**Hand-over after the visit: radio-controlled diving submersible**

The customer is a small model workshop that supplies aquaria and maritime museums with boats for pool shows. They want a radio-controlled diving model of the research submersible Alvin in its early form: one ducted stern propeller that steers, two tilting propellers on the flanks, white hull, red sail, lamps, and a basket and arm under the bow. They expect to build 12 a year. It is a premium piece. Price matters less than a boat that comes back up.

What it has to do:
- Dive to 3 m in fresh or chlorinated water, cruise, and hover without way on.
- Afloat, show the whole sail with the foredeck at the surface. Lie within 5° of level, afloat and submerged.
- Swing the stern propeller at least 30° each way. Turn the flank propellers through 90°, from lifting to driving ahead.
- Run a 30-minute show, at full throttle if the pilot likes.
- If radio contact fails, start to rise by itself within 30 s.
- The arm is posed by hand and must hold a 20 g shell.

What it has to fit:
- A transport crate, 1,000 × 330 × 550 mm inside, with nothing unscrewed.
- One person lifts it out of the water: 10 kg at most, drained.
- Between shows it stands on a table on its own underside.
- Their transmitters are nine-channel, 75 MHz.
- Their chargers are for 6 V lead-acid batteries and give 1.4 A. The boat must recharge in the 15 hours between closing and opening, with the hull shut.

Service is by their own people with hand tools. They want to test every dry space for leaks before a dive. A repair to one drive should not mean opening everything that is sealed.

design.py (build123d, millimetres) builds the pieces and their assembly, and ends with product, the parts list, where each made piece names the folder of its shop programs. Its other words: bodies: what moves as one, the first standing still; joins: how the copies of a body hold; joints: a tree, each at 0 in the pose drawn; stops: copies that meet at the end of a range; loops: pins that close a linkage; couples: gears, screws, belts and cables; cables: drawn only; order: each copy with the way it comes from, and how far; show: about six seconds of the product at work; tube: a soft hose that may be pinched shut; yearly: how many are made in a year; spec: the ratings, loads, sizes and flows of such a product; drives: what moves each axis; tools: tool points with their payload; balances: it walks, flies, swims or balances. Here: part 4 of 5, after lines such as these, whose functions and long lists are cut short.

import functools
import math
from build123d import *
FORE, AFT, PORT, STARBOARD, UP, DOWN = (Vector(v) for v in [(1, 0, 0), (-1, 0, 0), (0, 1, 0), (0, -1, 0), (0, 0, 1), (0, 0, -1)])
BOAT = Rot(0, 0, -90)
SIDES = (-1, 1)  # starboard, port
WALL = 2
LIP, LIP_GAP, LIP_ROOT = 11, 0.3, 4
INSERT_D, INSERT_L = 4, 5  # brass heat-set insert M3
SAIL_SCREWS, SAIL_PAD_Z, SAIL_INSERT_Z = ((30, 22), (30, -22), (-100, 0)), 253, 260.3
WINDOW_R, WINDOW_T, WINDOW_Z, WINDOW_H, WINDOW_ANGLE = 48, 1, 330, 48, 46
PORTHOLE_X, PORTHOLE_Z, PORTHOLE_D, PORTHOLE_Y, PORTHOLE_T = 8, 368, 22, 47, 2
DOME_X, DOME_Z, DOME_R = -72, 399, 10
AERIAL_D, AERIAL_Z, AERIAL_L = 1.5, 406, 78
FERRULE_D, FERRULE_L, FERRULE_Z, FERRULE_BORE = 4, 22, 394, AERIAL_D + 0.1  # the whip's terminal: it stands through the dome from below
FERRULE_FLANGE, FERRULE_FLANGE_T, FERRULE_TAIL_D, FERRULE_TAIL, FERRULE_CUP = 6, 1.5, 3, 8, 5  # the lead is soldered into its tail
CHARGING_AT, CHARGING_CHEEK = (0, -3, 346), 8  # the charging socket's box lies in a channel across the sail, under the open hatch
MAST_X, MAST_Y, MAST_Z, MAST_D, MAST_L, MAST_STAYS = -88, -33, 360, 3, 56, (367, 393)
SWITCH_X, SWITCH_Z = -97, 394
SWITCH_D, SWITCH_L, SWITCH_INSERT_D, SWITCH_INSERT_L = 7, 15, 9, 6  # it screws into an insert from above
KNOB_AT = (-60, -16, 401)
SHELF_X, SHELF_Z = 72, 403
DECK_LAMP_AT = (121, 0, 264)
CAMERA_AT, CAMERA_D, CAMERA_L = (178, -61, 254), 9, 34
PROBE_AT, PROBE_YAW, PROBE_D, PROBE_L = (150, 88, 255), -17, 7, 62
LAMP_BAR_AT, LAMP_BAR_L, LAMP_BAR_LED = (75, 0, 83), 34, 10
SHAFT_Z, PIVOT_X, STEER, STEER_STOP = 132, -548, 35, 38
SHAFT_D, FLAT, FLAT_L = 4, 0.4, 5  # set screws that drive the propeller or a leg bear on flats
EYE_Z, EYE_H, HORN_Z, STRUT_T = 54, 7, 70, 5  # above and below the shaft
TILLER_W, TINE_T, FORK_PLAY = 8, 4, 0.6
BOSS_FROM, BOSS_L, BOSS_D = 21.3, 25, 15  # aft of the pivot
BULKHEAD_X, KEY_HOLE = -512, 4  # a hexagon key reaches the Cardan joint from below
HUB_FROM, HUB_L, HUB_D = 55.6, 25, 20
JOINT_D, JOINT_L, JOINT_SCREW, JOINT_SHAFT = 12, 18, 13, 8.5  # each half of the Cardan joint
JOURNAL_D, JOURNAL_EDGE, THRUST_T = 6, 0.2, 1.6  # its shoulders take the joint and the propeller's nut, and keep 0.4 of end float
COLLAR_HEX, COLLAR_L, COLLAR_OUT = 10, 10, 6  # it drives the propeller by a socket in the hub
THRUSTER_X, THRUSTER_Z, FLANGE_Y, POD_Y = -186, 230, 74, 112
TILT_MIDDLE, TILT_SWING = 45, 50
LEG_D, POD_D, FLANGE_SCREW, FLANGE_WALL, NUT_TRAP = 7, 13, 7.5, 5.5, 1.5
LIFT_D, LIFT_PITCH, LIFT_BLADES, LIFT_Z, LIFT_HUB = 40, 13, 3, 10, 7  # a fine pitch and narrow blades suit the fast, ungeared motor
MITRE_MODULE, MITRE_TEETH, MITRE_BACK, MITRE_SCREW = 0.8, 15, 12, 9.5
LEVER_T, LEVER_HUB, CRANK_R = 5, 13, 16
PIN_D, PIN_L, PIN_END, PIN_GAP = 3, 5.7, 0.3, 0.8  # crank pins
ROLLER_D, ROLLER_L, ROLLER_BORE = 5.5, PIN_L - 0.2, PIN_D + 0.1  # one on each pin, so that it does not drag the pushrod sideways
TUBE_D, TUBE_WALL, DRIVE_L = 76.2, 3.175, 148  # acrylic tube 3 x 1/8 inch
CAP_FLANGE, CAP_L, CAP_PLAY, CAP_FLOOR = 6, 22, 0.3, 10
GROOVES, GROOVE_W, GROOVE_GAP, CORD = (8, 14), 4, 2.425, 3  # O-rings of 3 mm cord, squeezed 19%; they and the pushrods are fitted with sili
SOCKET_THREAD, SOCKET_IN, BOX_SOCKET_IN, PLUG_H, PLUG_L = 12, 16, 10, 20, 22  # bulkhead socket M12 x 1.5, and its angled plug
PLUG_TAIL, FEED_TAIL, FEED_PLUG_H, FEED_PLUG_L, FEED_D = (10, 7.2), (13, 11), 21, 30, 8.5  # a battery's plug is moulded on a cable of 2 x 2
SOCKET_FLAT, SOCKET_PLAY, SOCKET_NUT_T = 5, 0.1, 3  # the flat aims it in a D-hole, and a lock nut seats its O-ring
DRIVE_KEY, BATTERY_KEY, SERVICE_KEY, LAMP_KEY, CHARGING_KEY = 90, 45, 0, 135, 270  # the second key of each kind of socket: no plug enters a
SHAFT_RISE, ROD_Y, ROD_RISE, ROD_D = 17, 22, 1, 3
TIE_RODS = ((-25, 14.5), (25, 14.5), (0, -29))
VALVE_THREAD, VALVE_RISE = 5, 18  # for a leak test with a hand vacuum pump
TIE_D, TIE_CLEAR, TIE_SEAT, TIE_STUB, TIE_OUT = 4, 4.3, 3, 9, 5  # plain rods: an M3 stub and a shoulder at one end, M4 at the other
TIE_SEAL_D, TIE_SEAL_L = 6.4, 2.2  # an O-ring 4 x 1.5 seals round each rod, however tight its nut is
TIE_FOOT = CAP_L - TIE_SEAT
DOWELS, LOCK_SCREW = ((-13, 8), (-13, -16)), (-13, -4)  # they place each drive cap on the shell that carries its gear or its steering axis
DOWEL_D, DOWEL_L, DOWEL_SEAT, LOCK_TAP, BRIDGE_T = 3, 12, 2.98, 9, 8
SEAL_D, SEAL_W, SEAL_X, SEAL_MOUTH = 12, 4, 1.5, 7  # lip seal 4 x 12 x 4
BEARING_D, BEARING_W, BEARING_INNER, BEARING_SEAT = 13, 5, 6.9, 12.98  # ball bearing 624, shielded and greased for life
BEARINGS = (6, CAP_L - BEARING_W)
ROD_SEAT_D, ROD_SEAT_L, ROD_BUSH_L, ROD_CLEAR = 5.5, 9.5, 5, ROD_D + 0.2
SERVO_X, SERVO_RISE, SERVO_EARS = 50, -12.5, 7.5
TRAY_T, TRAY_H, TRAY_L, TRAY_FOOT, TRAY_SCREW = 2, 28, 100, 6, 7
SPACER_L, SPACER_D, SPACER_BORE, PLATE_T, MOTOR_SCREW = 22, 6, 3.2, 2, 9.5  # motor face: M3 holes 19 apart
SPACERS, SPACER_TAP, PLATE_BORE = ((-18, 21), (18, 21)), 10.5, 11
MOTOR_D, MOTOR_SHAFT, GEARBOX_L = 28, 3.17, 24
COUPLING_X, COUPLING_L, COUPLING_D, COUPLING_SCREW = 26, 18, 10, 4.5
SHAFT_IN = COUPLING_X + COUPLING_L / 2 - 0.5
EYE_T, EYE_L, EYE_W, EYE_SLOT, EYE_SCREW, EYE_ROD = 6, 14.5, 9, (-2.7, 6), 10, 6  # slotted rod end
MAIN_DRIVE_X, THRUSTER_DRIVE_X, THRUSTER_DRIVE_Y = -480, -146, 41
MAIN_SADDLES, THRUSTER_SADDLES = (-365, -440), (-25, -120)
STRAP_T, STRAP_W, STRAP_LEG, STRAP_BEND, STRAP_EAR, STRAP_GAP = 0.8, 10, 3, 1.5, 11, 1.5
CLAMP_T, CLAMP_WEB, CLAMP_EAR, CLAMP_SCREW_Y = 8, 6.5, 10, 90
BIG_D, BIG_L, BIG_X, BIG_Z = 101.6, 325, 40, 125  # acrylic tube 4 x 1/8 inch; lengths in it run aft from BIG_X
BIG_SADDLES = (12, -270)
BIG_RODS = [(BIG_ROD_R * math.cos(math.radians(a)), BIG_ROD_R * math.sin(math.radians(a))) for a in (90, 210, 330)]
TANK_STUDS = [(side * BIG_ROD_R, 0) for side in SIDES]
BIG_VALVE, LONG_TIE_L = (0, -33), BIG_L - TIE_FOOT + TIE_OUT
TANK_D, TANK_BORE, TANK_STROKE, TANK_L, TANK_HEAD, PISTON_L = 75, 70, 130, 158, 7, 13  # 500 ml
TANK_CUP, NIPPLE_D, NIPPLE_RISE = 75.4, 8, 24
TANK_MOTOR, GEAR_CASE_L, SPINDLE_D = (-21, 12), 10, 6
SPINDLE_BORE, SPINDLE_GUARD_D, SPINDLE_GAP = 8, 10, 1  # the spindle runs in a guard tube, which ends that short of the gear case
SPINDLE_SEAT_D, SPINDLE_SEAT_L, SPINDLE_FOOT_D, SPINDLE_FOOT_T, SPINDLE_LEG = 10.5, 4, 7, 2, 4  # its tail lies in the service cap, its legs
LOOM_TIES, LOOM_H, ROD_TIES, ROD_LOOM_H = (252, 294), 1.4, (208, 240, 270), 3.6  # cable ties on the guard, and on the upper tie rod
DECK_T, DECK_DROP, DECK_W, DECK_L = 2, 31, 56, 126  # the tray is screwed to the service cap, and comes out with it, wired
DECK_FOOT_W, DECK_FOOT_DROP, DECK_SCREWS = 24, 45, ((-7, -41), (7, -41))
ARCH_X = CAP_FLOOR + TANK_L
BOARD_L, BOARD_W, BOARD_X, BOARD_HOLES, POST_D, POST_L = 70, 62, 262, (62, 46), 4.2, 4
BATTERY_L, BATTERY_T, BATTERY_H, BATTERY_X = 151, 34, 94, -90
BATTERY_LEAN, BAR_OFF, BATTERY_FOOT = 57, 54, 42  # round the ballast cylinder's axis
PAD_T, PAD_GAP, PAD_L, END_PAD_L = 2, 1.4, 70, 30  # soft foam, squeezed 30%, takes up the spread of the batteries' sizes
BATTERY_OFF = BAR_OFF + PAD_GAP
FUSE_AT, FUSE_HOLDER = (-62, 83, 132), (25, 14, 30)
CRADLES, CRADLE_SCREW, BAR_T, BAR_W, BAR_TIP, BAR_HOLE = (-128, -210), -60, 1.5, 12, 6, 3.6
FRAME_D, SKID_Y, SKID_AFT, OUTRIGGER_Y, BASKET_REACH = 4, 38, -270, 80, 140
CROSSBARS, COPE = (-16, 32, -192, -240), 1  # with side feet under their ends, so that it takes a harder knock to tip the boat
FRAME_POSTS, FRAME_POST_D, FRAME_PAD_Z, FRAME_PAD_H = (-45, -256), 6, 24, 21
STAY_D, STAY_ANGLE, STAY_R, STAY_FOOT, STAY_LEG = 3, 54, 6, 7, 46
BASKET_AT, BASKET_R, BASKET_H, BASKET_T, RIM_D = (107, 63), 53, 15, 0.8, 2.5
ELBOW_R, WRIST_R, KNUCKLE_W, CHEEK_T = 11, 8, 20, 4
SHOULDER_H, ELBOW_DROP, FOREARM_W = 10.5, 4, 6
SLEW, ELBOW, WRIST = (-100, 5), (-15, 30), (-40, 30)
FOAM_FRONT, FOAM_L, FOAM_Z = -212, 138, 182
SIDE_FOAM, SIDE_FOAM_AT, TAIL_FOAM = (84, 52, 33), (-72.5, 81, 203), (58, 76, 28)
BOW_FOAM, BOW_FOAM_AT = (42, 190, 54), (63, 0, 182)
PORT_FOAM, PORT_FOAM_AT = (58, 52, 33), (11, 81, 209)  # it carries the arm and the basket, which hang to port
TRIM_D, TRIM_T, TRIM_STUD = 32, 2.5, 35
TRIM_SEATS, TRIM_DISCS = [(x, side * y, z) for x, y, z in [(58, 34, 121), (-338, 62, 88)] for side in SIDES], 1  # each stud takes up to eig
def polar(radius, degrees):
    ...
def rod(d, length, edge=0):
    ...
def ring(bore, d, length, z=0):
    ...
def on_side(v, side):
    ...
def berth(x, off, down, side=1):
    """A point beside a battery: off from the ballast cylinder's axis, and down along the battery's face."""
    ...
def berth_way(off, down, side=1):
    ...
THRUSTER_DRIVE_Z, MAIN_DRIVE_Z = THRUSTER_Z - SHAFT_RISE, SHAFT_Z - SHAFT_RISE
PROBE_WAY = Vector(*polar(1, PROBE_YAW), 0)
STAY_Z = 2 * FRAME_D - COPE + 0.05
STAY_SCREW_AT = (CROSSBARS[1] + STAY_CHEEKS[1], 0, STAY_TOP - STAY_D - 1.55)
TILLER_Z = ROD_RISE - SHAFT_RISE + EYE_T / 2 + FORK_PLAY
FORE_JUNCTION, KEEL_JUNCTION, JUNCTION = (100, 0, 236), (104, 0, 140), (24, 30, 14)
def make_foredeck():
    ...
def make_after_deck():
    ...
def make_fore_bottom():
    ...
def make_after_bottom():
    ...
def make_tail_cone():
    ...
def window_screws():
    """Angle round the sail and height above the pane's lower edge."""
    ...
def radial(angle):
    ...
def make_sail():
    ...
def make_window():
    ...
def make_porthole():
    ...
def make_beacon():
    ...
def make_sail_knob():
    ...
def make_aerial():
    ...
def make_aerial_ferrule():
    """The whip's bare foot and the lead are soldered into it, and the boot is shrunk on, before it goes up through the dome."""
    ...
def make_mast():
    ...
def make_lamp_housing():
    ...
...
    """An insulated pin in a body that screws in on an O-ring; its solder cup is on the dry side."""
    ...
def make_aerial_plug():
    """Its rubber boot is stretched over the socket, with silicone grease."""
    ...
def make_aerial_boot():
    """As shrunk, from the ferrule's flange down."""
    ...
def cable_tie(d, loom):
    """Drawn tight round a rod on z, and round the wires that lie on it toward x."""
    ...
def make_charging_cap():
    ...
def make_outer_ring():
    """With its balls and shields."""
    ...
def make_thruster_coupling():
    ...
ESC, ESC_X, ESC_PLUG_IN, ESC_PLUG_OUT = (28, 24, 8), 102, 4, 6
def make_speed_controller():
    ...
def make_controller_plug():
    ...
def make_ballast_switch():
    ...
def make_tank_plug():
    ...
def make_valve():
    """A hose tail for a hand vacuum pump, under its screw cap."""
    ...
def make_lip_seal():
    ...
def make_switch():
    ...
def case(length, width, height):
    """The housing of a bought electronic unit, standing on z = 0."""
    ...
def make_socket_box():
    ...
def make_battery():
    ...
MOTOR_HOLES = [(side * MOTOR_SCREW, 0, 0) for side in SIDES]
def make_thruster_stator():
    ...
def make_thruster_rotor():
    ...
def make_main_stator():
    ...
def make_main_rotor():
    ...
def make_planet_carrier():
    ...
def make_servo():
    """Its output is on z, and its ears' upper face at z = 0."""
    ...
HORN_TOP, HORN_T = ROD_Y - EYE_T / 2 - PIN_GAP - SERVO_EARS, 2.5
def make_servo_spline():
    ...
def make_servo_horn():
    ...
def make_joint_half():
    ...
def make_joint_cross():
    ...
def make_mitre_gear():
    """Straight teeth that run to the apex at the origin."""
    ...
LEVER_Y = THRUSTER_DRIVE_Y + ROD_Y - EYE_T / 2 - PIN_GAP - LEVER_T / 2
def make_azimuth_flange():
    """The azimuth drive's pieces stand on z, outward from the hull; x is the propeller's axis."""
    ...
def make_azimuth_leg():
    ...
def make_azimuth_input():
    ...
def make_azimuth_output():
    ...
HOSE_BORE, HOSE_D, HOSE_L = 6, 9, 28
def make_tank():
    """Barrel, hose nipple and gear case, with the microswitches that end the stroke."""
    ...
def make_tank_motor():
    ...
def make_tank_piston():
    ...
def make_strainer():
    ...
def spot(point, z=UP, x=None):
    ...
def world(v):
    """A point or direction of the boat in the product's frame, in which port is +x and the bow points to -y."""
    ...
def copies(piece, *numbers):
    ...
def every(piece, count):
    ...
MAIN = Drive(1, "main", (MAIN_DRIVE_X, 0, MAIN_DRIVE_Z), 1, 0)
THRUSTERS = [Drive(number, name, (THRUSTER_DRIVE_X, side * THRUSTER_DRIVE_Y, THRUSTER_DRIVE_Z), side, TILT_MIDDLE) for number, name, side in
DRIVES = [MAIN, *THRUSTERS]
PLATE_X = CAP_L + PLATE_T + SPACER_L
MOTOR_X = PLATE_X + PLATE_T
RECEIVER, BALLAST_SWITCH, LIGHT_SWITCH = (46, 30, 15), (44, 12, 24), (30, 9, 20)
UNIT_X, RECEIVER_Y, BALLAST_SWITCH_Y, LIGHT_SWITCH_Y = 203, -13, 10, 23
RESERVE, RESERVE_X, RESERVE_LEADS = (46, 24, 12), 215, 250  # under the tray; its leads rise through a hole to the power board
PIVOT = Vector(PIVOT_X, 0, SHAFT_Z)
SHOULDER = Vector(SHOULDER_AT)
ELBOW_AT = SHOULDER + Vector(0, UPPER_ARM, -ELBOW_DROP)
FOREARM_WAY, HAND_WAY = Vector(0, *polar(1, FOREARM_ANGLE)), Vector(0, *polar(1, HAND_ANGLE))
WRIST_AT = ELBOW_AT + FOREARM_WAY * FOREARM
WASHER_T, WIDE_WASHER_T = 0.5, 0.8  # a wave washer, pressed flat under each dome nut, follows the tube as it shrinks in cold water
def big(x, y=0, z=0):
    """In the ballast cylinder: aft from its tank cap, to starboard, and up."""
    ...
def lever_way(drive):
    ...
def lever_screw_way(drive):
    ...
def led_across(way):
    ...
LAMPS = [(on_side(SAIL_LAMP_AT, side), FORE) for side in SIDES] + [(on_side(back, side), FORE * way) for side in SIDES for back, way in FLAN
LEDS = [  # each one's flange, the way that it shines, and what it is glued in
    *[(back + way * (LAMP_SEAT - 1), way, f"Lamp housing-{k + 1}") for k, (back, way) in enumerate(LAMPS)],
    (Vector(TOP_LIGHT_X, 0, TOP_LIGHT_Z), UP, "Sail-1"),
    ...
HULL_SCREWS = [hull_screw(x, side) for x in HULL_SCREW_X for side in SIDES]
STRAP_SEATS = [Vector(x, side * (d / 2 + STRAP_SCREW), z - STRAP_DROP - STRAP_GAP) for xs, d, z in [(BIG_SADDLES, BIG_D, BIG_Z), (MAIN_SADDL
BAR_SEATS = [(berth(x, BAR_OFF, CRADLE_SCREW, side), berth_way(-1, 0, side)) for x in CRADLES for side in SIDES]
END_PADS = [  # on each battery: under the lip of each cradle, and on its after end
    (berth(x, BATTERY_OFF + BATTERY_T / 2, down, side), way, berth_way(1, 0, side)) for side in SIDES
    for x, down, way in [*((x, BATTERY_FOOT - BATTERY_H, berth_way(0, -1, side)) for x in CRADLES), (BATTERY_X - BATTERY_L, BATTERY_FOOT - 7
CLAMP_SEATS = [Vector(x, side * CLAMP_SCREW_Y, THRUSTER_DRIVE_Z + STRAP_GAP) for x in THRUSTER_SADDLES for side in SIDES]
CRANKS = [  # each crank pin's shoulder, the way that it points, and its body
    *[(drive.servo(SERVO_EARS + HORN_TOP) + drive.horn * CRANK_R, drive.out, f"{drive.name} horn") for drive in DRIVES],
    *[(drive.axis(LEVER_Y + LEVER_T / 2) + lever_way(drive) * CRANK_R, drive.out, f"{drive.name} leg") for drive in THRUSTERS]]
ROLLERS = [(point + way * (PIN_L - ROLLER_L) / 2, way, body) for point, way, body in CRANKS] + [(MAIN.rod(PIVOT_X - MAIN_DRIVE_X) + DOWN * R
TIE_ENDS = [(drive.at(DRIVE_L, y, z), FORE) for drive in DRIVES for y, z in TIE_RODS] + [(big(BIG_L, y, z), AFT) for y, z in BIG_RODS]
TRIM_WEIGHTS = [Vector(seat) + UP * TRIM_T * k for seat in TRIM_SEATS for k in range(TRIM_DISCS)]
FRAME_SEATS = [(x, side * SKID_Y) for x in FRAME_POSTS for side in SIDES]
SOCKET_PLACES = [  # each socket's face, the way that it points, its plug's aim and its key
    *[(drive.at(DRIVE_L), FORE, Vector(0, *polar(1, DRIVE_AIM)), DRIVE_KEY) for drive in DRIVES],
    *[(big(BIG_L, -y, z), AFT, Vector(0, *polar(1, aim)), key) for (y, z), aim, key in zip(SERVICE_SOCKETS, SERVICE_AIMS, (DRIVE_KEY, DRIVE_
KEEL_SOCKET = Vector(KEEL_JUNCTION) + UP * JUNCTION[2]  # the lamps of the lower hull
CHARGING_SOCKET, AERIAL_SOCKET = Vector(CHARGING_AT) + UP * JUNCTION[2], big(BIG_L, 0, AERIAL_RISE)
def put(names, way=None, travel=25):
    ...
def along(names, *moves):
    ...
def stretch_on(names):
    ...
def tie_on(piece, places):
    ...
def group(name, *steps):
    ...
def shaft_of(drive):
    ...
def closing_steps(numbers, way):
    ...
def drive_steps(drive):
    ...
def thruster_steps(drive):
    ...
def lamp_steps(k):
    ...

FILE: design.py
def battery_steps(k, side):
    pads = copies("End pad", 3 * k - 2, 3 * k - 1, 3 * k)
    return [group(f"battery {k}", put(f"Battery-{k}"), put(pads[:2], berth_way(0, -1, side)), put(pads[2], AFT)), along(f"@battery {k}", berth_way(-1, 0, side) * 36, UP * 140)]

def order():
    ballast_rings = every("Ballast O-ring", 4)
    return [
        *[drive_steps(drive) for drive in DRIVES],
        group("ballast cylinder", put("Tank cap-1"), put("Nipple O-ring-1", AFT), *stretch_on(ballast_rings[:2]), put(every("Tank stud", 2), AFT),
              put(["Piston tank-1", "Tank motor-1", "Tank piston-1"], AFT, 200), put("Tank plate-1", AFT, 60), put(every("Tank nut", 2), AFT),
              put(every("Long tie rod", 3), AFT, 170), *tie_on("Rod tie", ROD_TIES), put("Ballast tube-1", AFT, 330),
              group("tank tray", put("Tank tray-1"), put(every("Board post", 4), DOWN), put("Power board-1", UP), put(["Receiver-1", "Ballast switch-1", "Light switch-1"], UP),
                    put("Spindle guard-1", UP), put(every("Board screw", 2) + every("Guard screw", 2), UP)),
              group("service cap", put("Service cap-1"), put(["Test valve-4", "Aerial socket-1"], AFT), put([*copies("Sealed socket", 4, 5, 6), "Service socket-1", *every("Battery socket", 2)], AFT),
                    put(copies("Socket nut", *range(4, 10)), FORE), *stretch_on(ballast_rings[2:]), put("@tank tray", FORE), put(copies("Tray screw", 7, 8), FORE), put("Reserve battery-1", DOWN),
                    *tie_on("Loom tie", LOOM_TIES), put("Tank plug-1", UP)),
              put("@service cap", AFT, 160), *closing_steps((10, 11, 12), AFT), put("Tank hose-1", FORE), put("Strainer-1", FORE)),
        group("frame", put("Long skid-1"), put(every("Crossbar", 4), UP), put(["Short skid-1", "Outrigger-1", *every("Side foot", 3)], DOWN), put(every("Frame post", 4), UP), put("Frame stay-1", UP), put("Basket-1", UP), put("Basket rim-1", UP)),
        group("sail", put("Sail-1"), put(every("Sail insert", 3), DOWN), put("Window-1", FORE),
              *[put(f"Window screw-{k + 1}", radial(angle), 8) for k, (angle, _) in enumerate(window_screws())],
              *[put(f"Porthole-{k + 1}", PORT * side) for k, side in enumerate(SIDES)],
              put("LED-9", DOWN, 170), *[along(f"LED-{k}", -LEDS[k - 1][1] * 14, DOWN * 110) for k in (10, 11)], *lamp_steps(1), *lamp_steps(2),
              put("Switch insert-1", UP), put(["Main switch-1", "Beacon-1", "Sail knob-1"], UP), put("Mast-1", UP, 60),
              group("aerial", put("Aerial ferrule-1"), put("Aerial-1", UP), put("Aerial boot-1", DOWN)), put("@aerial", DOWN, 240),
              group("charging box", put("Socket box-2"), put("Charging socket-1", UP)), put("@charging box", UP, 65), put("Charging cap-1", UP, 45)),
        group("top", put("Foredeck-1"), put("After deck-1", AFT), *[put(f"Hull insert-{k + 1}", HULL_SCREWS[k][1], 10) for k in range(4)],
              put("@sail", UP), put(every("Sail screw", 3), DOWN, 100), put(["Deck lamp-1", "Bow camera-1"], UP), put("Bow probe-1", PROBE_WAY, 40),
              put("LED-12", FORE), put("LED-13", AFT, 14), put("LED-14", PROBE_WAY), put("Junction box-1", DOWN, 95), put(every("Side foam", 2), DOWN, 70),
              along("Bow foam-1", AFT * 45, DOWN * 80), along("Port foam-1", STARBOARD * 20, DOWN * 80),
              *[step for drive in THRUSTERS for step in thruster_steps(drive)], put(every("Twin clamp", 2), DOWN, 70), put(every("Clamp screw", 4), DOWN, 70), along(copies("Sealed plug", 2, 3), FORE * 9, DOWN * 80),
              put("Foam block-1", DOWN, 70), put("Tail foam-1", DOWN, 50)),
        put("Fore bottom-1"), put("After bottom-1", AFT),
        put("Tail cone-1", AFT),
        *[put(f"Bar insert-{k + 1}", way, 12) for k, (_, way) in enumerate(BAR_SEATS)],
        *[put(f"Hull insert-{k + 1}", HULL_SCREWS[k][1], 10) for k in range(4, 8)], put("Shoulder insert-1", DOWN), put(every("Trim insert", 4), UP),
        *[step for k in range(3, 9) for step in lamp_steps(k)], put("Lamp bar-1", DOWN), put(["LED-15", "LED-16"], FORE, 12), put(["Socket box-1", *every("Fuse holder", 2)], UP, 140), put("Lamp socket-1", UP),
        group("arm", put("Upper arm-1"), put("Forearm-1", FOREARM_WAY), put("Wave washer-2", -FOREARM_WAY), put("Hand-1", FOREARM_WAY), put("Wave washer-3", FOREARM_WAY.cross(FORE)),
              put(every("Knuckle screw", 2), AFT, 40), put(every("Knuckle nut", 2), FORE)),
        put("@arm", DOWN), put("Wave washer-1", DOWN, 12), put("Shoulder screw-1", DOWN, 20),
        put("@frame", DOWN, 70), put(every("Frame screw", 4), UP, 170), put("Stay screw-1", FORE, 18),
        along("@main drive", FORE * 62, UP * 120), put("Long lock screw-1", AFT, 45), put(every("Drive strap", 2), UP, 80), put(copies("Strap screw", 5, 6, 7, 8), UP, 80), put("Sealed plug-1", FORE),
        *[step for k, side in enumerate(SIDES) for step in battery_steps(k + 1, side)],
        *[step for k in (1, 2) for step in (group(f"bar {k}", put(f"Battery bar-{k}"), put(copies("Battery pad", 2 * k - 1, 2 * k), DOWN)), put(f"@bar {k}", UP, 140))],
        *[put(f"Bar screw-{k + 1}", way, 20) for k, (_, way) in enumerate(BAR_SEATS)],
        put("@ballast cylinder", UP, 120), put(every("Ballast strap", 2), UP, 80), put(copies("Strap screw", 1, 2, 3, 4), UP, 80),
        put(["Cardan half-1", "Cardan cross-1", "Cardan half-2"], AFT, 30), put("Cardan screw-1", DOWN, 75), put("Rod end-4", AFT), put("Rod end screw-4", PORT), put("Roller-6", UP, 10),
        group("duct", put("Duct-1"), put("Shaft bush-1", FORE), put("Shaft bush-2", AFT, 60), put("Pivot insert-1", DOWN), put("Pivot insert-2", UP)), put("@duct", AFT, 60),
        put(every("Pivot washer", 2) + ["Thrust washer-1"], STARBOARD, 20), put("Pivot screw-1", DOWN), put(["Pivot screw-2", "Tiller pin-1"], UP),
        group("tail shaft", put("Propeller shaft-1"), put("Thrust washer-2", AFT, 50), put("Collar-1", AFT, 50), put("Collar screw-1", PORT)), put("@tail shaft", AFT, 90), put("Cardan screw-2", PORT),
        put("Propeller-1", AFT, 50), put("Propeller washer-1", AFT), put("Propeller nut-1", AFT),
        along("Sealed plug-4", AFT * 9, STARBOARD * 15, UP * 100), along("Service plug-1", AFT * 9, PORT * 15, UP * 100),
        *[along(name, AFT * 8.5, UP * 90) for name in ("Aerial plug-1", *every("Battery plug", 2), "Sealed plug-5", "Sealed plug-6")], put("Lamp plug-1", UP),
        put(every("Trim stud", 4), UP), *[put(name, UP, 40) for name in every("Trim weight", len(TRIM_WEIGHTS))], put(every("Trim nut", 4), UP, 35),
        put("@top", UP, 60), *[put(f"Hull screw-{k + 1}", out, 12) for k, (_, out) in enumerate(HULL_SCREWS)]]


def joins():
    pairs = lambda a, b, kind: [[x, y, kind] for x in a for y in b]
    out = [  # the glue is epoxy
        *pairs(["After bottom-1"], ["Fore bottom-1", "Tail cone-1"], "glue"), *pairs(["After deck-1"], ["Foredeck-1", "Foam block-1"], "glue"),
        ["Tail foam-1", "Foam block-1", "glue"], *pairs(["Foredeck-1"], [*every("Side foam", 2), "Bow foam-1", "Port foam-1", "Deck lamp-1", "Bow camera-1", "Bow probe-1", "Junction box-1"], "glue"),
        *pairs(["Fore bottom-1"], ["Lamp bar-1", "Socket box-1", *every("Fuse holder", 2), *copies("Lamp housing", *range(3, 9))], "glue"),
        *pairs(["Sail-1"], ["Beacon-1", "Sail knob-1", "Aerial ferrule-1", "Mast-1", "Socket box-2", *every("Porthole", 2), *every("Lamp housing", 2)], "glue"),
        ["Aerial-1", "Aerial ferrule-1", "solder"], ["Aerial boot-1", "Aerial ferrule-1", "press"], ["Aerial plug-1", "Aerial socket-1", "press"], ["Tank plug-1", "Ballast switch-1", "press"],
        *pairs(every("Loom tie", len(LOOM_TIES)), ["Spindle guard-1"], "tie"), *pairs(every("Rod tie", len(ROD_TIES)), ["Long tie rod-1"], "tie"),
        *[[f"LED-{k + 1}", host, "glue"] for k, (_, _, host) in enumerate(LEDS)],
        *pairs(["Duct-1"], every("Pivot insert", 2), "press"), *pairs(["Sail-1"], every("Sail insert", 3) + ["Switch insert-1"], "press"), *pairs(["Foredeck-1"], every("Hull insert", 4), "press"),
        *pairs(["Fore bottom-1"], every("Bar insert", 2) + every("Trim insert", 2) + ["Shoulder insert-1"], "press"),
        *pairs(["After bottom-1"], copies("Bar insert", 3, 4) + copies("Trim insert", 3, 4) + copies("Hull insert", 5, 6, 7, 8), "press"),
        *pairs(["Duct-1"], every("Shaft bush", 2), "press"), ["Duct-1", "Tiller pin-1", "glue"],
        # the frame and the basket are silver-brazed by torch in a jig
        *pairs(every("Crossbar", 4), ["Short skid-1", "Long skid-1"], "solder"), *pairs(every("Crossbar", 2), ["Outrigger-1", "Side foot-1"], "solder"),
        *pairs(copies("Crossbar", 3, 4), copies("Side foot", 2, 3), "solder"), ["Frame stay-1", "Crossbar-2", "solder"],
        *pairs(["Short skid-1"], copies("Frame post", 1, 3), "solder"), *pairs(["Long skid-1"], copies("Frame post", 2, 4), "solder"),
        *pairs(["Basket-1"], ["Long skid-1", "Outrigger-1", "Basket rim-1"], "solder"),
        *pairs(every("Drive strap", 2), ["Drive tube-1"], "clamp"), *pairs(every("Ballast strap", 2), ["Ballast tube-1"], "clamp"), *pairs(every("Twin clamp", 2), copies("Drive tube", 2, 3), "clamp"),
        # the posts clinch into the sheet, and the hose is stretched over barbs
        *pairs(["Tank tray-1"], every("Board post", 4), "press"), *pairs(["Tank hose-1"], ["Piston tank-1", "Strainer-1"], "press"),
        # the pads are self-adhesive; the radio's units and the speed controllers lie on adhesive tape and peel off
        *[[f"Battery pad-{k + 1}", f"Battery bar-{k // 2 + 1}", "glue"] for k in range(4)], *[[f"End pad-{k + 1}", f"Battery-{k // 3 + 1}", "glue"] for k in range(6)],
        *pairs(["Tank tray-1"], ["Receiver-1", "Ballast switch-1", "Light switch-1", "Reserve battery-1"], "glue")]
    for drive in DRIVES:
        own = drive.own
        out += pairs(drive.cap, own("Bearing outer ring", 2) + own("Lip seal") + own("Rod bush") + own("Dowel", 2), "press")
        out += pairs(shaft_of(drive), own("Shaft sleeve") + own("Bearing inner ring", 2), "press") + pairs(own("Speed controller"), own("Controller plug"), "press")
        out += pairs(own("Servo horn"), own("Crank pin"), "press") + pairs(own("Servo tray"), own("Speed controller"), "glue")
    for drive in THRUSTERS:
        out += pairs(drive.twin("Tilt lever"), [f"Crank pin-{drive.number + 2}"], "press") + pairs(drive.twin("Azimuth leg"), drive.twin("Thruster guard"), "glue")
    return out


# ---- Mechanism ----
def hinge(name, on, moves, at, axis, limits=None, **more):
    return {"name": name, "type": "hinge", "on": on, "moves": moves, "at": world(at), "axis": world(axis), **({"range": list(limits)} if limits else {}), **more}


def slide(name, moves, at, limits, way=FORE):
    return {"name": name, "type": "slide", "on": "hull", "moves": moves, "at": world(at), "axis": world(way), "range": list(limits)}


def slot(pin, carrier, at, axis, way):
    return {"between": [carrier, pin], "type": "slot", "at": world(at), "axis": world(axis), "along": world(way)}


TILT = (TILT_MIDDLE - TILT_SWING, TILT_MIDDLE + TILT_SWING)
STEER_STROKE, TILT_STROKE = polar(ROD_Y, STEER)[1], polar(CRANK_R, TILT_SWING)[1]
STEER_SERVO = math.degrees(math.asin(STEER_STROKE / CRANK_R))
bodies = {
    "hull": [],
    "duct": ["Duct-1", *every("Shaft bush", 2), "Tiller pin-1", *every("Pivot insert", 2), *every("Pivot screw", 2), *every("Pivot washer", 2)],
    "propeller": ["Propeller-1", "Propeller washer-1", "Propeller nut-1", "Propeller shaft-1", "Collar-1", "Collar screw-1", "Cardan half-2", "Cardan screw-2", *every("Thrust washer", 2)],
    "cross": ["Cardan cross-1"],
    "main shaft": ["Main shaft-1", "Main coupling-1", *MAIN.own("Coupling screw", 2), "Planet carrier-1", "Cardan half-1", "Cardan screw-1"],
    "main rotor": ["Main rotor-1"],
    "piston": ["Tank piston-1"],
    "upper arm": ["Upper arm-1"],
    "forearm": ["Forearm-1", "Wave washer-2", "Wave washer-3", *every("Knuckle screw", 2), *every("Knuckle nut", 2)],
    "hand": ["Hand-1"]}
joints = [
    hinge("steering", "hull", "duct", PIVOT, UP, (-STEER, STEER)),
    hinge("propeller", "duct", "propeller", PIVOT + AFT * HUB_FROM, FORE),
    hinge("cross", "propeller", "cross", PIVOT, PORT, (-STEER, STEER)),
    hinge("main shaft", "hull", "main shaft", MAIN.shaft(CAP_L), FORE),
    hinge("main rotor", "hull", "main rotor", MAIN.shaft(MOTOR_X + GEARBOX_L), FORE),
    hinge("main servo", "hull", "main horn", MAIN.servo(SERVO_EARS), PORT, (-STEER_SERVO, STEER_SERVO)),
    slide("main pushrod", "main pushrod", MAIN.rod(0), (-STEER_STROKE, STEER_STROKE)),
    slide("ballast", "piston", big(CAP_FLOOR + TANK_HEAD + PISTON_L), (0, TANK_STROKE), AFT),
    hinge("slew", "hull", "upper arm", SHOULDER, UP, SLEW, holds_by=["Wave washer-1", "Upper arm-1"]),
    hinge("elbow", "upper arm", "forearm", ELBOW_AT, FORE, ELBOW, holds_by=["Wave washer-2", "Upper arm-1"]),
    hinge("wrist", "forearm", "hand", WRIST_AT, FORE, WRIST, holds_by=["Wave washer-3", "Hand-1"])]
stops = [{"joint": joint, "at": end, "between": pair} for joint, ends, pair in [("slew", SLEW, ["Upper arm-1", "Fore bottom-1"]), ("elbow", ELBOW, ["Forearm-1", "Upper arm-1"]), ("wrist", WRIST, ["Hand-1", "Forearm-1"])] for end in ends]
loops = [{"between": ["cross", "main shaft"], "at": world(PIVOT + UP * (JOINT_D / 2 - 1)), "axis": world(UP)}, slot("duct", "main pushrod", MAIN.rod(PIVOT_X - MAIN_DRIVE_X), UP, PORT)]
couples = [{"follows": "main rotor", "drive": "main shaft", "ratio": 6, "between": ["Main rotor-1", "Planet carrier-1"], "unit": True}]
drives = [  # a servo gives 0.5 N m; the main motor 0.082 N m for each ampere, after its gearbox; a thruster motor 0.0073
    # at full throttle the propeller pushes about 10 N at 3 A, and each lift propeller 3.1 N at 7300 rpm for 0.012 to 0.014 N m, 2.1 to 2.4 A with gears and seals
    # the piston needs 230 N as the tank fills
    {"joint": "steering", "by": ["Servo-1", "Servo spline-1"], "rated": 0.27, "peak": 0.68, "speed": 215},
    {"joint": "propeller", "by": ["Main motor-1", "Main rotor-1"], "rated": 0.4, "peak": 0.7, "speed": 4200},
    {"joint": "ballast", "by": ["Piston tank-1", "Tank piston-1"], "rated": 250, "peak": 380, "speed": 13}]
for drive in DRIVES:
    name, n = drive.name, drive.number + 3
    bodies[f"{name} horn"] = [drive.own(piece)[0] for piece in ("Servo spline", "Servo horn", "Horn screw", "Crank pin")]
    bodies[f"{name} pushrod"] = (["Steering pushrod-1"] if drive is MAIN else drive.twin("Thruster pushrod")) + copies("Rod end", drive.number, n) + copies("Rod end screw", drive.number, n)
    loops.append(slot(f"{name} horn", f"{name} pushrod", drive.servo(ROD_Y) + drive.horn * CRANK_R, PORT, UP))
for drive in THRUSTERS:
    name, twin, gears, screws = drive.name, drive.twin, drive.twin("Mitre gear", 2), drive.twin("Gear screw", 2)
    bodies[f"{name} leg"] = [twin(piece)[0] for piece in ("Azimuth leg", "Thruster guard", "Tilt lever", "Lever screw")] + [f"Crank pin-{drive.number + 2}"]
    bodies[f"{name} propeller"] = [twin(piece)[0] for piece in ("Azimuth output", "Lift propeller", "Lift propeller nut")]
    bodies[f"{name} input"] = [*twin("Azimuth input"), gears[1], screws[1]]
    bodies[f"{name} rotor"] = [*(twin(piece)[0] for piece in ("Thruster rotor", "Thruster shaft", "Thruster coupling")), *drive.own("Coupling screw", 2), gears[0], screws[0]]
    joints += [
        hinge(f"{name} tilt", "hull", f"{name} leg", drive.axis(FLANGE_Y), STARBOARD, TILT),
        hinge(f"{name} propeller", f"{name} leg", f"{name} propeller", drive.axis(POD_Y), UP),
        hinge(f"{name} input", "hull", f"{name} input", drive.axis(FLANGE_Y), drive.out),
        hinge(f"{name} rotor", "hull", f"{name} rotor", drive.shaft(MOTOR_X), FORE),
        hinge(f"{name} servo", "hull", f"{name} horn", drive.servo(SERVO_EARS), PORT, TILT),
        slide(f"{name} pushrod", f"{name} pushrod", drive.rod(0), (-TILT_STROKE - drive.shift, TILT_STROKE - drive.shift))]
    loops.append(slot(f"{name} leg", f"{name} pushrod", drive.axis(THRUSTER_DRIVE_Y + ROD_Y) + lever_way(drive) * CRANK_R, PORT, UP))
    couples += [{"follows": f"{name} input", "drive": f"{name} propeller", "ratio": -1, "between": twin("Azimuth input") + twin("Azimuth output"), "unit": True},
                {"follows": f"{name} rotor", "drive": f"{name} input", "ratio": -1, "between": gears}]
    drives += [{"joint": f"{name} tilt", "by": drive.own("Servo") + drive.own("Servo spline"), "rated": 0.2, "peak": 0.5, "speed": 300},
               {"joint": f"{name} propeller", "by": twin("Thruster motor") + twin("Thruster rotor"), "rated": 0.022, "peak": 0.026, "speed": 46800, "with": f"{name} tilt"}]

for drive in DRIVES:
    bodies["main shaft" if drive is MAIN else f"{drive.name} rotor"] += drive.own("Shaft sleeve") + drive.own("Bearing inner ring", 2)
for k, (point, way, body) in enumerate(ROLLERS):
    bodies[f"{body} roller"] = [f"Roller-{k + 1}"]
    joints.append(hinge(f"{body} roller", body, f"{body} roller", point + way * ROLLER_L / 2, way))


if __name__ == "__main__":
    port_cap, cable_cap, drive_tube, shaft_bush, rod_bush, rod_end = make_drive_cap(), make_cable_cap(), make_drive_tube(), make_shaft_bush(), make_rod_bush(), make_rod_end()
    servo_tray, servo, servo_spline, servo_horn, motor_plate, motor_spacer = make_servo_tray(), make_servo(), make_servo_spline(), make_servo_horn(), make_motor_plate(), make_motor_spacer()
    lip_seal, valve, led, lamp_housing, mitre_gear, joint_half = make_lip_seal(), make_valve(), make_led(), make_lamp_housing(), make_mitre_gear(), make_joint_half()
    insert, washer, crank_pin, battery, frame_post = ring(3, INSERT_D, INSERT_L, -INSERT_L), ring(3.2, 7, WASHER_T), make_crank_pin(), make_battery(), make_frame_post()
    locknut, big_locknut, dome_nut, drive_rod, long_rod = nut(collar=1.6), nut(4, 7, 3.2, 1.8), nut(4, 7, 3.2, 4.8, 4.8), make_tie_rod(), make_long_tie_rod()
    wide_washer, outer_ring, roller, trim_weight, socket_box = ring(4.3, 9, WIDE_WASHER_T), make_outer_ring(), make_roller(), make_trim_weight(), make_socket_box()
    sockets_for = lambda kind: [(spot(face, way, aim), key) for face, way, aim, key in SOCKET_PLACES if key == kind]
    rod_ends = [  # each one's pin, the way to its rod, and the way that its slot reaches further
        *[(drive.rod(SERVO_X + drive.shift), AFT, DOWN) for drive in DRIVES], (MAIN.rod(PIVOT_X - MAIN_DRIVE_X), FORE, STARBOARD),
        *[(drive.rod(THRUSTER_X - THRUSTER_DRIVE_X + drive.shift), FORE, UP) for drive in THRUSTERS]]
    assembly = Compound(children=[
        BOAT * make_fore_bottom(),  # Fore bottom-1
        BOAT * make_after_bottom(),  # After bottom-1
        BOAT * make_tail_cone(),  # Tail cone-1
        BOAT * make_foredeck(),  # Foredeck-1
        BOAT * make_after_deck(),  # After deck-1
        *[spot(point - out * (WALL + LIP_GAP + 0.2), out) * insert for point, out in HULL_SCREWS],  # Hull insert
        *[spot(point - out * 0.2, out) * pan_screw(3, 8) for point, out in HULL_SCREWS],  # Hull screw
        spot((FOAM_FRONT - FOAM_L, 0, FOAM_Z), FORE, PORT) * make_foam_block(),  # Foam block-1
        *[spot(on_side(SIDE_FOAM_AT, side), PORT * side, FORE) * make_side_foam() for side in SIDES],  # Side foam
        spot((FOAM_FRONT - FOAM_L - TAIL_FOAM[0] / 2, 0, FOAM_Z), UP, FORE) * make_tail_foam(),  # Tail foam-1
        spot(BOW_FOAM_AT, UP, FORE) * make_bow_foam(),  # Bow foam-1
        spot(PORT_FOAM_AT, PORT, FORE) * make_port_foam(),  # Port foam-1
        *[spot(seat) * insert for seat in TRIM_SEATS],  # Trim insert
        *[spot(Vector(seat) + UP * (TRIM_STUD - INSERT_L)) * ring(0, 3, TRIM_STUD, -TRIM_STUD) for seat in TRIM_SEATS],  # Trim stud
        *[spot(point) * trim_weight for point in TRIM_WEIGHTS],  # Trim weight
        *[spot(Vector(seat) + UP * TRIM_T * TRIM_DISCS) * make_thumb_nut() for seat in TRIM_SEATS],  # Trim nut
        spot(FORE_JUNCTION, UP, FORE) * case(*JUNCTION),  # Junction box-1
        spot(KEEL_JUNCTION, UP, FORE) * socket_box,  # Socket box-1
        spot(CHARGING_AT, UP, FORE) * socket_box,  # Socket box-2
        spot(KEEL_SOCKET, UP, PORT) * sealed_socket(LAMP_KEY, BOX_SOCKET_IN),  # Lamp socket-1
        spot(KEEL_SOCKET, UP, PORT) * sealed_plug(LAMP_KEY),  # Lamp plug-1
        spot(CHARGING_SOCKET, UP, FORE) * sealed_socket(CHARGING_KEY, BOX_SOCKET_IN),  # Charging socket-1
        spot(CHARGING_SOCKET, UP, FORE) * make_charging_cap(),  # Charging cap-1

        BOAT * make_sail(),  # Sail-1
        *[spot((x, y, SAIL_INSERT_Z), DOWN) * insert for x, y in SAIL_SCREWS],  # Sail insert
        *[spot((x, y, SAIL_PAD_Z), DOWN) * cap_screw(12) for x, y in SAIL_SCREWS],  # Sail screw
        spot((0, 0, WINDOW_Z), UP, FORE) * make_window(),  # Window-1
        *[spot(radial(angle) * (WINDOW_R + WINDOW_T) + UP * (WINDOW_Z + z), radial(angle)) * pan_screw(1.6, 5, True) for angle, z in window_screws()],  # Window screw
        *[spot((PORTHOLE_X, side * (PORTHOLE_Y - PORTHOLE_T), PORTHOLE_Z), PORT * side) * make_porthole() for side in SIDES],  # Porthole
        spot((DOME_X, 0, AERIAL_Z)) * make_aerial(),  # Aerial-1
        spot((DOME_X, 0, FERRULE_Z)) * make_aerial_ferrule(),  # Aerial ferrule-1
        spot((DOME_X, 0, FERRULE_Z - FERRULE_FLANGE_T), DOWN) * make_aerial_boot(),  # Aerial boot-1
        spot((MAST_X, MAST_Y, MAST_Z)) * make_mast(),  # Mast-1
        spot((SWITCH_X, 0, SWITCH_Z), UP, FORE) * make_switch(),  # Main switch-1
        spot((SWITCH_X, 0, SWITCH_Z), DOWN) * ring(SWITCH_D, SWITCH_INSERT_D, SWITCH_INSERT_L),  # Switch insert-1
        spot(KNOB_AT) * make_sail_knob(),  # Sail knob-1
        spot((SHELF_X, 0, SHELF_Z + 5)) * make_beacon(),  # Beacon-1
        *[spot(back, way) * lamp_housing for back, way in LAMPS],  # Lamp housing
        *[spot(point, way, led_across(way)) * led for point, way, _ in LEDS],  # LED
        spot(DECK_LAMP_AT, UP, FORE) * make_deck_lamp(),  # Deck lamp-1
        spot(CAMERA_AT, UP, FORE) * make_bow_camera(),  # Bow camera-1
        spot(PROBE_AT, PROBE_WAY) * make_bow_probe(),  # Bow probe-1
        spot(LAMP_BAR_AT, UP, FORE) * make_lamp_bar(),  # Lamp bar-1

        *[spot(drive.origin, FORE, PORT) * port_cap for drive in DRIVES if drive.side > 0],  # Drive cap
        spot(THRUSTERS[0].origin, FORE, PORT) * make_starboard_drive_cap(),  # Starboard drive cap-1
        *[spot(drive.at(CAP_FLANGE), FORE) * drive_tube for drive in DRIVES],  # Drive tube
        *[spot(drive.at(DRIVE_L), AFT, STARBOARD) * cable_cap for drive in DRIVES],  # Cable cap
        *[spot(drive.at(x), FORE) * o_ring(66, CORD) for drive in DRIVES for x in groove_places(DRIVE_L)],  # Cap O-ring
        *[spot(drive.at(DOWEL_L / 2, y, z), AFT) * rod(DOWEL_D, DOWEL_L, PIN_END) for drive in DRIVES for y, z in DOWELS],  # Dowel
        *[spot(drive.at(-BRIDGE_T, *LOCK_SCREW), AFT) * cap_screw(16) for drive in THRUSTERS],  # Lock screw
        spot(MAIN.at(BULKHEAD_X - MAIN_DRIVE_X, *LOCK_SCREW), AFT) * cap_screw(40),  # Long lock screw-1
        *[spot(drive.at(TIE_FOOT, y, z), FORE) * drive_rod for drive in DRIVES for y, z in TIE_RODS],  # Tie rod
        *[spot(point - way * TIE_SEAL_L / 2, way) * o_ring(TIE_D, 1.5) for point, way in TIE_ENDS],  # Tie rod O-ring
        *[spot(point, way) * wide_washer for point, way in TIE_ENDS],  # Sealing washer
        *[spot(point + way * WIDE_WASHER_T, way) * ring(4.3, 9, WASHER_T) for point, way in TIE_ENDS],  # Tie rod spring
        *[spot(point + way * (WIDE_WASHER_T + WASHER_T), way) * dome_nut for point, way in TIE_ENDS],  # Dome nut
        *[place * sealed_socket(key) for place, key in sockets_for(DRIVE_KEY)],  # Sealed socket
        *[place * sealed_socket(key) for place, key in sockets_for(SERVICE_KEY)],  # Service socket
        *[place * sealed_socket(key) for place, key in sockets_for(BATTERY_KEY)],  # Battery socket
        *[spot(face - way * CAP_FLOOR, -way, aim) * nut(SOCKET_THREAD, 15, SOCKET_NUT_T) for face, way, aim, _ in SOCKET_PLACES],  # Socket nut
        *[place * sealed_plug(key) for place, key in sockets_for(DRIVE_KEY)],  # Sealed plug
        *[place * sealed_plug(key) for place, key in sockets_for(SERVICE_KEY)],  # Service plug
        *[place * sealed_plug(key, FEED_PLUG_H, FEED_PLUG_L, FEED_TAIL) for place, key in sockets_for(BATTERY_KEY)],  # Battery plug
        spot(AERIAL_SOCKET, AFT, UP) * make_aerial_socket(),  # Aerial socket-1
        spot(AERIAL_SOCKET, AFT, UP) * make_aerial_plug(),  # Aerial plug-1
        *[spot(drive.at(DRIVE_L, 0, VALVE_RISE), FORE) * valve for drive in DRIVES],  # Test valve
        spot(big(BIG_L, *BIG_VALVE), AFT) * valve,  # Test valve-4
        *[spot(drive.shaft(x), FORE) * outer_ring for drive in DRIVES for x in BEARINGS],  # Bearing outer ring
        *[spot(drive.shaft(x), FORE) * ring(SHAFT_D, BEARING_INNER, BEARING_W) for drive in DRIVES for x in BEARINGS],  # Bearing inner ring
        *[spot(drive.shaft(BEARINGS[0] + BEARING_W), FORE) * make_shaft_sleeve() for drive in DRIVES],  # Shaft sleeve
        *[spot(drive.shaft(SEAL_X), FORE) * lip_seal for drive in DRIVES],  # Lip seal
        *[spot(drive.rod(0), FORE) * rod_bush for drive in DRIVES],  # Rod bush
        *[spot(drive.rod(ROD_BUSH_L + x), FORE) * o_ring(3, 1.5) for drive in DRIVES for x in (1, 3)],  # Rod O-ring
        *[spot(drive.at(CAP_L, 0, SERVO_RISE), UP * drive.side, FORE) * servo_tray for drive in DRIVES],  # Servo tray
        *[spot(drive.at(CAP_L + TRAY_T, y, z), FORE) * cap_screw(8) for drive in DRIVES for y, z in TRAY_HOLES],  # Tray screw
        *[spot(big(TRAY_X - DECK_T, y, z), FORE) * cap_screw(8) for y, z in DECK_SCREWS],  # Tray screw
        *[spot(drive.servo(SERVO_EARS), drive.out, FORE) * servo for drive in DRIVES],  # Servo
        *[spot(drive.servo(SERVO_EARS), drive.out, drive.horn) * servo_spline for drive in DRIVES],  # Servo spline
        *[spot(drive.at(CAP_L + x, SERVO_EARS - 2.5, SERVO_RISE + z), -drive.out) * cap_screw(10) for drive in DRIVES for x, z in SERVO_SCREWS],  # Servo screw
        *[spot(drive.at(CAP_L + x, SERVO_EARS + TRAY_T, SERVO_RISE + z), drive.out, UP) * locknut for drive in DRIVES for x, z in SERVO_SCREWS],  # Servo nut
        *[spot(drive.servo(SERVO_EARS), drive.out, drive.horn) * servo_horn for drive in DRIVES],  # Servo horn
        *[spot(drive.servo(SERVO_EARS + HORN_TOP), drive.out) * pan_screw(3, 8) for drive in DRIVES],  # Horn screw
        *[spot(point, way) * crank_pin for point, way, _ in CRANKS],  # Crank pin
        *[spot(point, way) * roller for point, way, _ in ROLLERS],  # Roller
        *[spot(pin, way.cross(reach), way) * rod_end for pin, way, reach in rod_ends],  # Rod end
        *[spot(pin + way * EYE_SCREW - reach * (EYE_W / 2), -reach) * set_screw(3) for pin, way, reach in rod_ends],  # Rod end screw
        spot(MAIN.rod(SERVO_X - EYE_ROD), AFT) * make_steering_pushrod(),  # Steering pushrod-1
        *[spot(drive.rod(SERVO_X - EYE_ROD + drive.shift), AFT) * make_thruster_pushrod() for drive in THRUSTERS],  # Thruster pushrod
        *[spot(drive.at(ESC_X, SERVO_EARS, SERVO_RISE), -drive.out, FORE) * make_speed_controller() for drive in DRIVES],  # Speed controller
        *[spot(drive.at(ESC_X, SERVO_EARS, SERVO_RISE), -drive.out, FORE) * make_controller_plug() for drive in DRIVES],  # Controller plug
        *[spot(drive.at(CAP_L + PLATE_T, y, z), FORE) * motor_spacer for drive in DRIVES for y, z in SPACERS],  # Motor spacer
        *[spot(drive.at(x), FORE, PORT) * motor_plate for drive in DRIVES for x in (CAP_L, PLATE_X)],  # Motor plate
        *[spot(drive.at(MOTOR_X, y, z), FORE) * cap_screw(35) for drive in DRIVES for y, z in SPACERS],  # Spacer screw
        *[spot(drive.shaft(PLATE_X) + PORT * side * MOTOR_SCREW, AFT) * cap_screw(6) for drive in DRIVES for side in SIDES],  # Motor screw
        spot(MAIN.shaft(MOTOR_X), FORE, PORT) * make_main_stator(),  # Main motor-1
        spot(MAIN.shaft(MOTOR_X), FORE, PORT) * make_main_rotor(),  # Main rotor-1
        spot(MAIN.shaft(MOTOR_X), FORE, PORT) * make_planet_carrier(),  # Planet carrier-1
        *[spot(drive.shaft(MOTOR_X), FORE, PORT) * make_thruster_stator() for drive in THRUSTERS],  # Thruster motor
        *[spot(drive.shaft(MOTOR_X), FORE, PORT) * make_thruster_rotor() for drive in THRUSTERS],  # Thruster rotor
        spot(MAIN.shaft(COUPLING_X), FORE, UP) * make_main_coupling(),  # Main coupling-1
        *[spot(drive.shaft(COUPLING_X), FORE, UP) * make_thruster_coupling() for drive in THRUSTERS],  # Thruster coupling
        *[spot(drive.shaft(COUPLING_X + x) + UP * (r + 3)) * set_screw(3) for drive in DRIVES for x, r in zip(COUPLING_SCREWS, [SHAFT_D / 2 - FLAT] * 2 if drive is MAIN else [SHAFT_D / 2, MOTOR_SHAFT / 2])],  # Coupling screw
        spot(MAIN.shaft(SHAFT_IN), AFT, UP) * make_main_shaft(),  # Main shaft-1
        *[spot(drive.shaft(SHAFT_IN), AFT) * make_thruster_shaft() for drive in THRUSTERS],  # Thruster shaft

        *[spot(drive.axis(THRUSTER_DRIVE_Y), way, DOWN.cross(way)) * mitre_gear for drive in THRUSTERS for way in (FORE, drive.out)],  # Mitre gear

        *[spot(drive.axis(THRUSTER_DRIVE_Y) + way * MITRE_SCREW + DOWN * 5, DOWN) * set_screw(3) for drive in THRUSTERS for way in (FORE, drive.out)],  # Gear screw
        *[spot(drive.axis(FLANGE_Y), drive.out, UP) * make_azimuth_flange() for drive in THRUSTERS],  # Azimuth flange
        *[spot(drive.axis(FLANGE_Y), drive.out, UP) * make_azimuth_leg() for drive in THRUSTERS],  # Azimuth leg
        *[spot(drive.axis(FLANGE_Y), drive.out, UP) * make_azimuth_input() for drive in THRUSTERS],  # Azimuth input
        *[spot(drive.axis(FLANGE_Y), drive.out, UP) * make_azimuth_output() for drive in THRUSTERS],  # Azimuth output
        *[spot(drive.axis(FLANGE_Y + 3) + FORE * way * FLANGE_SCREW, drive.out) * pan_screw(2, 12) for drive in THRUSTERS for way in SIDES],  # Flange screw
        *[spot(drive.axis(FLANGE_Y - FLANGE_WALL) + FORE * way * FLANGE_SCREW, -drive.out, UP) * nut(2, 4, 1.6, 0.6) for drive in THRUSTERS for way in SIDES],  # Flange nut
        *[spot(drive.axis(LEVER_Y), STARBOARD, lever_way(drive)) * make_tilt_lever() for drive in THRUSTERS],  # Tilt lever
        *[spot(drive.axis(LEVER_Y) + lever_screw_way(drive) * (LEVER_HUB / 2 - FLAT), lever_screw_way(drive)) * set_screw(3) for drive in THRUSTERS],  # Lever screw
        *[spot(drive.axis(POD_Y), UP, drive.out) * make_thruster_guard() for drive in THRUSTERS],  # Thruster guard
        *[spot(drive.axis(POD_Y) + UP * LIFT_Z, UP, drive.out) * make_lift_propeller() for drive in THRUSTERS],  # Lift propeller
        *[spot(drive.axis(POD_Y) + UP * (LIFT_Z + LIFT_HUB)) * locknut for drive in THRUSTERS],  # Lift propeller nut

        spot(PIVOT, UP, FORE) * make_duct(),  # Duct-1
        *[spot(PIVOT + UP * way * (EYE_Z + EYE_H), UP * way) * insert for way in SIDES],  # Pivot insert
        *[spot(PIVOT + UP * way * (EYE_Z + EYE_H), UP * way) * make_pivot_screw() for way in SIDES],  # Pivot screw
        *[spot(PIVOT + UP * way * (EYE_Z + EYE_H), UP * way) * wide_washer for way in SIDES],  # Pivot washer
        spot(PIVOT + Vector(0, ROD_Y, TILLER_Z + TINE_T + 0.4), DOWN) * rod(PIN_D, 16, PIN_END),  # Tiller pin-1
        spot(PIVOT, FORE, DOWN) * joint_half,  # Cardan half-1
        spot(PIVOT, AFT, PORT) * joint_half,  # Cardan half-2
        spot(PIVOT, UP, FORE) * make_joint_cross(),  # Cardan cross-1
        *[spot(PIVOT + way * JOINT_SCREW + out * (JOINT_D / 2 - FLAT), out) * set_screw(4) for way, out in [(FORE, DOWN), (AFT, PORT)]],  # Cardan screw
        spot(PIVOT + AFT * JOINT_SHAFT, AFT, PORT) * make_propeller_shaft(),  # Propeller shaft-1
        spot(PIVOT + AFT * BOSS_FROM, AFT) * shaft_bush,  # Shaft bush-1
        spot(PIVOT + AFT * (BOSS_FROM + BOSS_L), FORE) * shaft_bush,  # Shaft bush-2
        *[spot(PIVOT + AFT * x, AFT) * ring(6.4, 12, THRUST_T) for x in (JOINT_L, HUB_FROM - COLLAR_OUT - THRUST_T)],  # Thrust washer
        spot(PIVOT + AFT * (HUB_FROM - COLLAR_OUT), AFT, UP) * make_collar(),  # Collar-1
        spot(PIVOT + AFT * (HUB_FROM - COLLAR_OUT / 2) + PORT * (COLLAR_HEX / 2 - FLAT), PORT) * set_screw(3),  # Collar screw-1
        spot(PIVOT + AFT * HUB_FROM, AFT, STARBOARD) * make_propeller(),  # Propeller-1
        spot(PIVOT + AFT * (HUB_FROM + HUB_L), AFT) * wide_washer,  # Propeller washer-1
        spot(PIVOT + AFT * (HUB_FROM + HUB_L + WIDE_WASHER_T), AFT) * big_locknut,  # Propeller nut-1

        spot(big(0), AFT, STARBOARD) * make_tank_cap(),  # Tank cap-1
        spot(big(CAP_FLANGE), AFT) * make_ballast_tube(),  # Ballast tube-1
        spot(big(BIG_L), FORE, PORT) * make_service_cap(),  # Service cap-1
        *[spot(big(x), AFT) * o_ring(91, CORD) for x in groove_places(BIG_L)],  # Ballast O-ring
        spot(big(CAP_FLOOR - NIPPLE_SEAL_L / 2, 0, NIPPLE_RISE), AFT) * o_ring(NIPPLE_D, 2),  # Nipple O-ring-1
        *[spot(big(TIE_FOOT, y, z), AFT) * long_rod for y, z in BIG_RODS],  # Long tie rod
        *[spot(big(TIE_FOOT, y, z), AFT) * make_tank_stud() for y, z in TANK_STUDS],  # Tank stud
        spot(big(CAP_FLOOR), AFT, STARBOARD) * make_tank(),  # Piston tank-1
        spot(big(CAP_FLOOR), AFT, STARBOARD) * make_tank_piston(),  # Tank piston-1
        spot(big(ARCH_X + GEAR_CASE_L, *TANK_MOTOR), AFT) * make_tank_motor(),  # Tank motor-1
        spot(big(-3, 0, NIPPLE_RISE), FORE) * ring(HOSE_BORE, HOSE_D, HOSE_L),  # Tank hose-1
        spot(big(-3 - HOSE_L, 0, NIPPLE_RISE), FORE) * make_strainer(),  # Strainer-1
        spot(big(ARCH_X), AFT, STARBOARD) * make_tank_plate(),  # Tank plate-1
        *[spot(big(ARCH_X + DECK_T, y, z), AFT) * big_locknut for y, z in TANK_STUDS],  # Tank nut
        spot(big(TRAY_X), FORE, PORT) * make_tank_tray(),  # Tank tray-1
        *[spot(big(x, y, -DECK_DROP)) * ring(3, POST_D, DECK_T + POST_L) for x, y in POSTS],  # Board post
        spot(big(BOARD_X, 0, DECK_TOP + POST_L), UP, AFT) * make_power_board(),  # Power board-1
        *[spot(big(x, y, BOARD_TOP)) * cap_screw(6) for x, y in POSTS[2:]],  # Board screw
        spot(big(0), AFT, STARBOARD) * make_spindle_guard(),  # Spindle guard-1
        *[spot(big(x, y, BOARD_TOP + SPINDLE_FOOT_T)) * cap_screw(8) for x, y in POSTS[:2]],  # Guard screw
        *[spot(big(x), AFT, UP) * cable_tie(SPINDLE_GUARD_D, LOOM_H) for x in LOOM_TIES],  # Loom tie
        *[spot(big(x, *BIG_RODS[0]), AFT, DOWN) * cable_tie(TIE_D, ROD_LOOM_H) for x in ROD_TIES],  # Rod tie
        spot(big(UNIT_X, RECEIVER_Y, DECK_TOP), UP, FORE) * case(*RECEIVER),  # Receiver-1
        spot(big(UNIT_X, BALLAST_SWITCH_Y, DECK_TOP), UP, FORE) * make_ballast_switch(),  # Ballast switch-1
        spot(big(UNIT_X, BALLAST_SWITCH_Y, DECK_TOP), UP, FORE) * make_tank_plug(),  # Tank plug-1
        spot(big(UNIT_X, LIGHT_SWITCH_Y, DECK_TOP), UP, FORE) * case(*LIGHT_SWITCH),  # Light switch-1
        spot(big(RESERVE_X, 0, -DECK_DROP), DOWN, FORE) * case(*RESERVE),  # Reserve battery-1

        *[spot((x, 0, BIG_Z), FORE, PORT) * make_ballast_strap() for x in BIG_SADDLES],  # Ballast strap
        *[spot((x, 0, MAIN_DRIVE_Z), FORE, PORT) * make_drive_strap() for x in MAIN_SADDLES],  # Drive strap
        *[spot(seat + UP * (STRAP_GAP + STRAP_T)) * pan_screw(2.9, 13, True) for seat in STRAP_SEATS],  # Strap screw
        *[spot((x, 0, THRUSTER_DRIVE_Z), FORE, PORT) * make_twin_clamp() for x in THRUSTER_SADDLES],  # Twin clamp
        *[spot(seat + DOWN * (STRAP_GAP + CLAMP_EAR), DOWN) * pan_screw(2.9, 22, True) for seat in CLAMP_SEATS],  # Clamp screw
        *[spot(berth(BATTERY_X - BATTERY_L / 2, BATTERY_OFF + BATTERY_T / 2, BATTERY_FOOT, side), berth_way(0, -1, side), FORE) * battery for side in SIDES],  # Battery
        *[spot((x, 0, BIG_Z), FORE, PORT) * make_battery_bar() for x in CRADLES],  # Battery bar
        *[spot(berth(x, BAR_OFF, BATTERY_FOOT - BATTERY_H / 2, side), berth_way(1, 0, side), FORE) * slab(BAR_W, PAD_L, PAD_T) for x in CRADLES for side in SIDES],  # Battery pad
        *[spot(point, way, across) * slab(END_PAD_L, BAR_W, PAD_T) for point, way, across in END_PADS],  # End pad
        *[spot(on_side(FUSE_AT, side), UP, FORE) * case(*FUSE_HOLDER) for side in SIDES],  # Fuse holder
        *[spot(seat, way) * insert for seat, way in BAR_SEATS],  # Bar insert
        *[spot(seat + way * BAR_T, way) * cap_screw(6) for seat, way in BAR_SEATS],  # Bar screw

        spot((SKID_AFT, -SKID_Y, FRAME_D / 2), UP, FORE) * make_short_skid(),  # Short skid-1
        spot((SKID_AFT, SKID_Y, FRAME_D / 2), UP, FORE) * make_long_skid(),  # Long skid-1
        spot((BASKET_REACH, OUTRIGGER_Y, FRAME_D / 2), AFT) * make_outrigger(),  # Outrigger-1
        *[spot((x + 5, side * OUTRIGGER_Y, FRAME_D / 2), AFT) * make_side_foot() for x, side in SIDE_FEET],  # Side foot
        *[spot((x, OUTRIGGER_Y + 5, STAY_Z - FRAME_D / 2), DOWN, STARBOARD) * make_crossbar() for x in CROSSBARS],  # Crossbar
        spot((CROSSBARS[1], -STAY_HALF, STAY_Z + STAY_D / 2), FORE, PORT) * make_frame_stay(),  # Frame stay-1
        *[spot((x, y, FRAME_D)) * frame_post for x, y in FRAME_SEATS],  # Frame post
        *[spot((x, y, FRAME_PAD_Z + FRAME_PAD_H)) * cap_screw(30) for x, y in FRAME_SEATS],  # Frame screw
        spot(STAY_SCREW_AT, FORE) * pan_screw(2.9, 16, True),  # Stay screw-1
        spot((*BASKET_AT, FRAME_D), UP, FORE) * make_basket(),  # Basket-1
        spot((BASKET_AT[0] + 0.3, BASKET_AT[1] - RIM_FLAT, FRAME_D + BASKET_H + RIM_D / 2), UP, FORE) * make_basket_rim(),  # Basket rim-1
        spot(SHOULDER, UP, FORE) * make_upper_arm(),  # Upper arm-1
        spot(ELBOW_AT, FORE, FOREARM_WAY) * make_forearm(),  # Forearm-1
        spot(WRIST_AT, FORE, HAND_WAY) * make_hand(),  # Hand-1
        spot(SHOULDER, DOWN) * insert,  # Shoulder insert-1
        spot(SHOULDER + DOWN * (SHOULDER_H + WASHER_T), DOWN) * cap_screw(16),  # Shoulder screw-1
        spot(SHOULDER + DOWN * SHOULDER_H, DOWN) * washer,  # Wave washer-1
        *[spot(pivot + FORE * (KNUCKLE_W / 2), FORE) * washer for pivot in (ELBOW_AT, WRIST_AT)],  # Wave washer
        *[spot(pivot + AFT * (KNUCKLE_W / 2 + CHEEK_T), AFT) * cap_screw(35) for pivot in (ELBOW_AT, WRIST_AT)],  # Knuckle screw
        *[spot(pivot + FORE * (KNUCKLE_W / 2 + WASHER_T + CHEEK_T), FORE) * locknut for pivot in (ELBOW_AT, WRIST_AT)],  # Knuckle nut
    ])


def made(material, finish, names, **more):
    return {name: {"folder": name.lower().replace(" ", "_"), "material": material, "finish": finish, **more} for name in names.split(", ")}


def standard(sold_as, names, **more):
    return {name: {"bought": sold_as, **more} for name in names.split(", ")}


def stainless(sold_as, names):
    return standard(sold_as, names, material="stainless steel 316", finish="stainless steel")


def unit(sold_as, finish, material, grams, *threads):
    return {"bought": sold_as, "finish": finish, "material": material, "grams": grams, **({"threads": list(threads)} if threads else {})}


def thread(start, end, d=3, pitch=0.5, male=False):
    return {"male": male, "d": d, "pitch": pitch, "from": list(start), "to": list(end)}


WHITE, RED, DARK, CAP_COLOUR = "#f4f4f0 paint", "#d8241a paint", "#2b3138 paint", "#d9d9d2 plastic"
MOTOR_THREADS = [thread((x, y, 0), (x, y, 5)) for x, y, _ in MOTOR_HOLES]
GEAR_MOTOR = "brushless outrunner motor 400 size, 700 rpm/V, 6 V 60 W, with 6:1 planetary gearbox"
OUTRUNNER = "brushless outrunner motor 370 size, 1300 rpm/V, 6 V 24 W"
SERVO = "standard servo 40 x 20, 6 V, 0.5 N m"
AZIMUTH_DRIVE = "sealed azimuth drive for model boats with 1:1 bevel gearbox"
PISTON_TANK = "piston tank 500 ml with lead screw, end switches and motor 6 V 18 W"
FOAM_STRIP = "soft self-adhesive EPDM foam strip 12 x 2"
CARDAN = "miniature Cardan joint 12 x 36, bores 4"
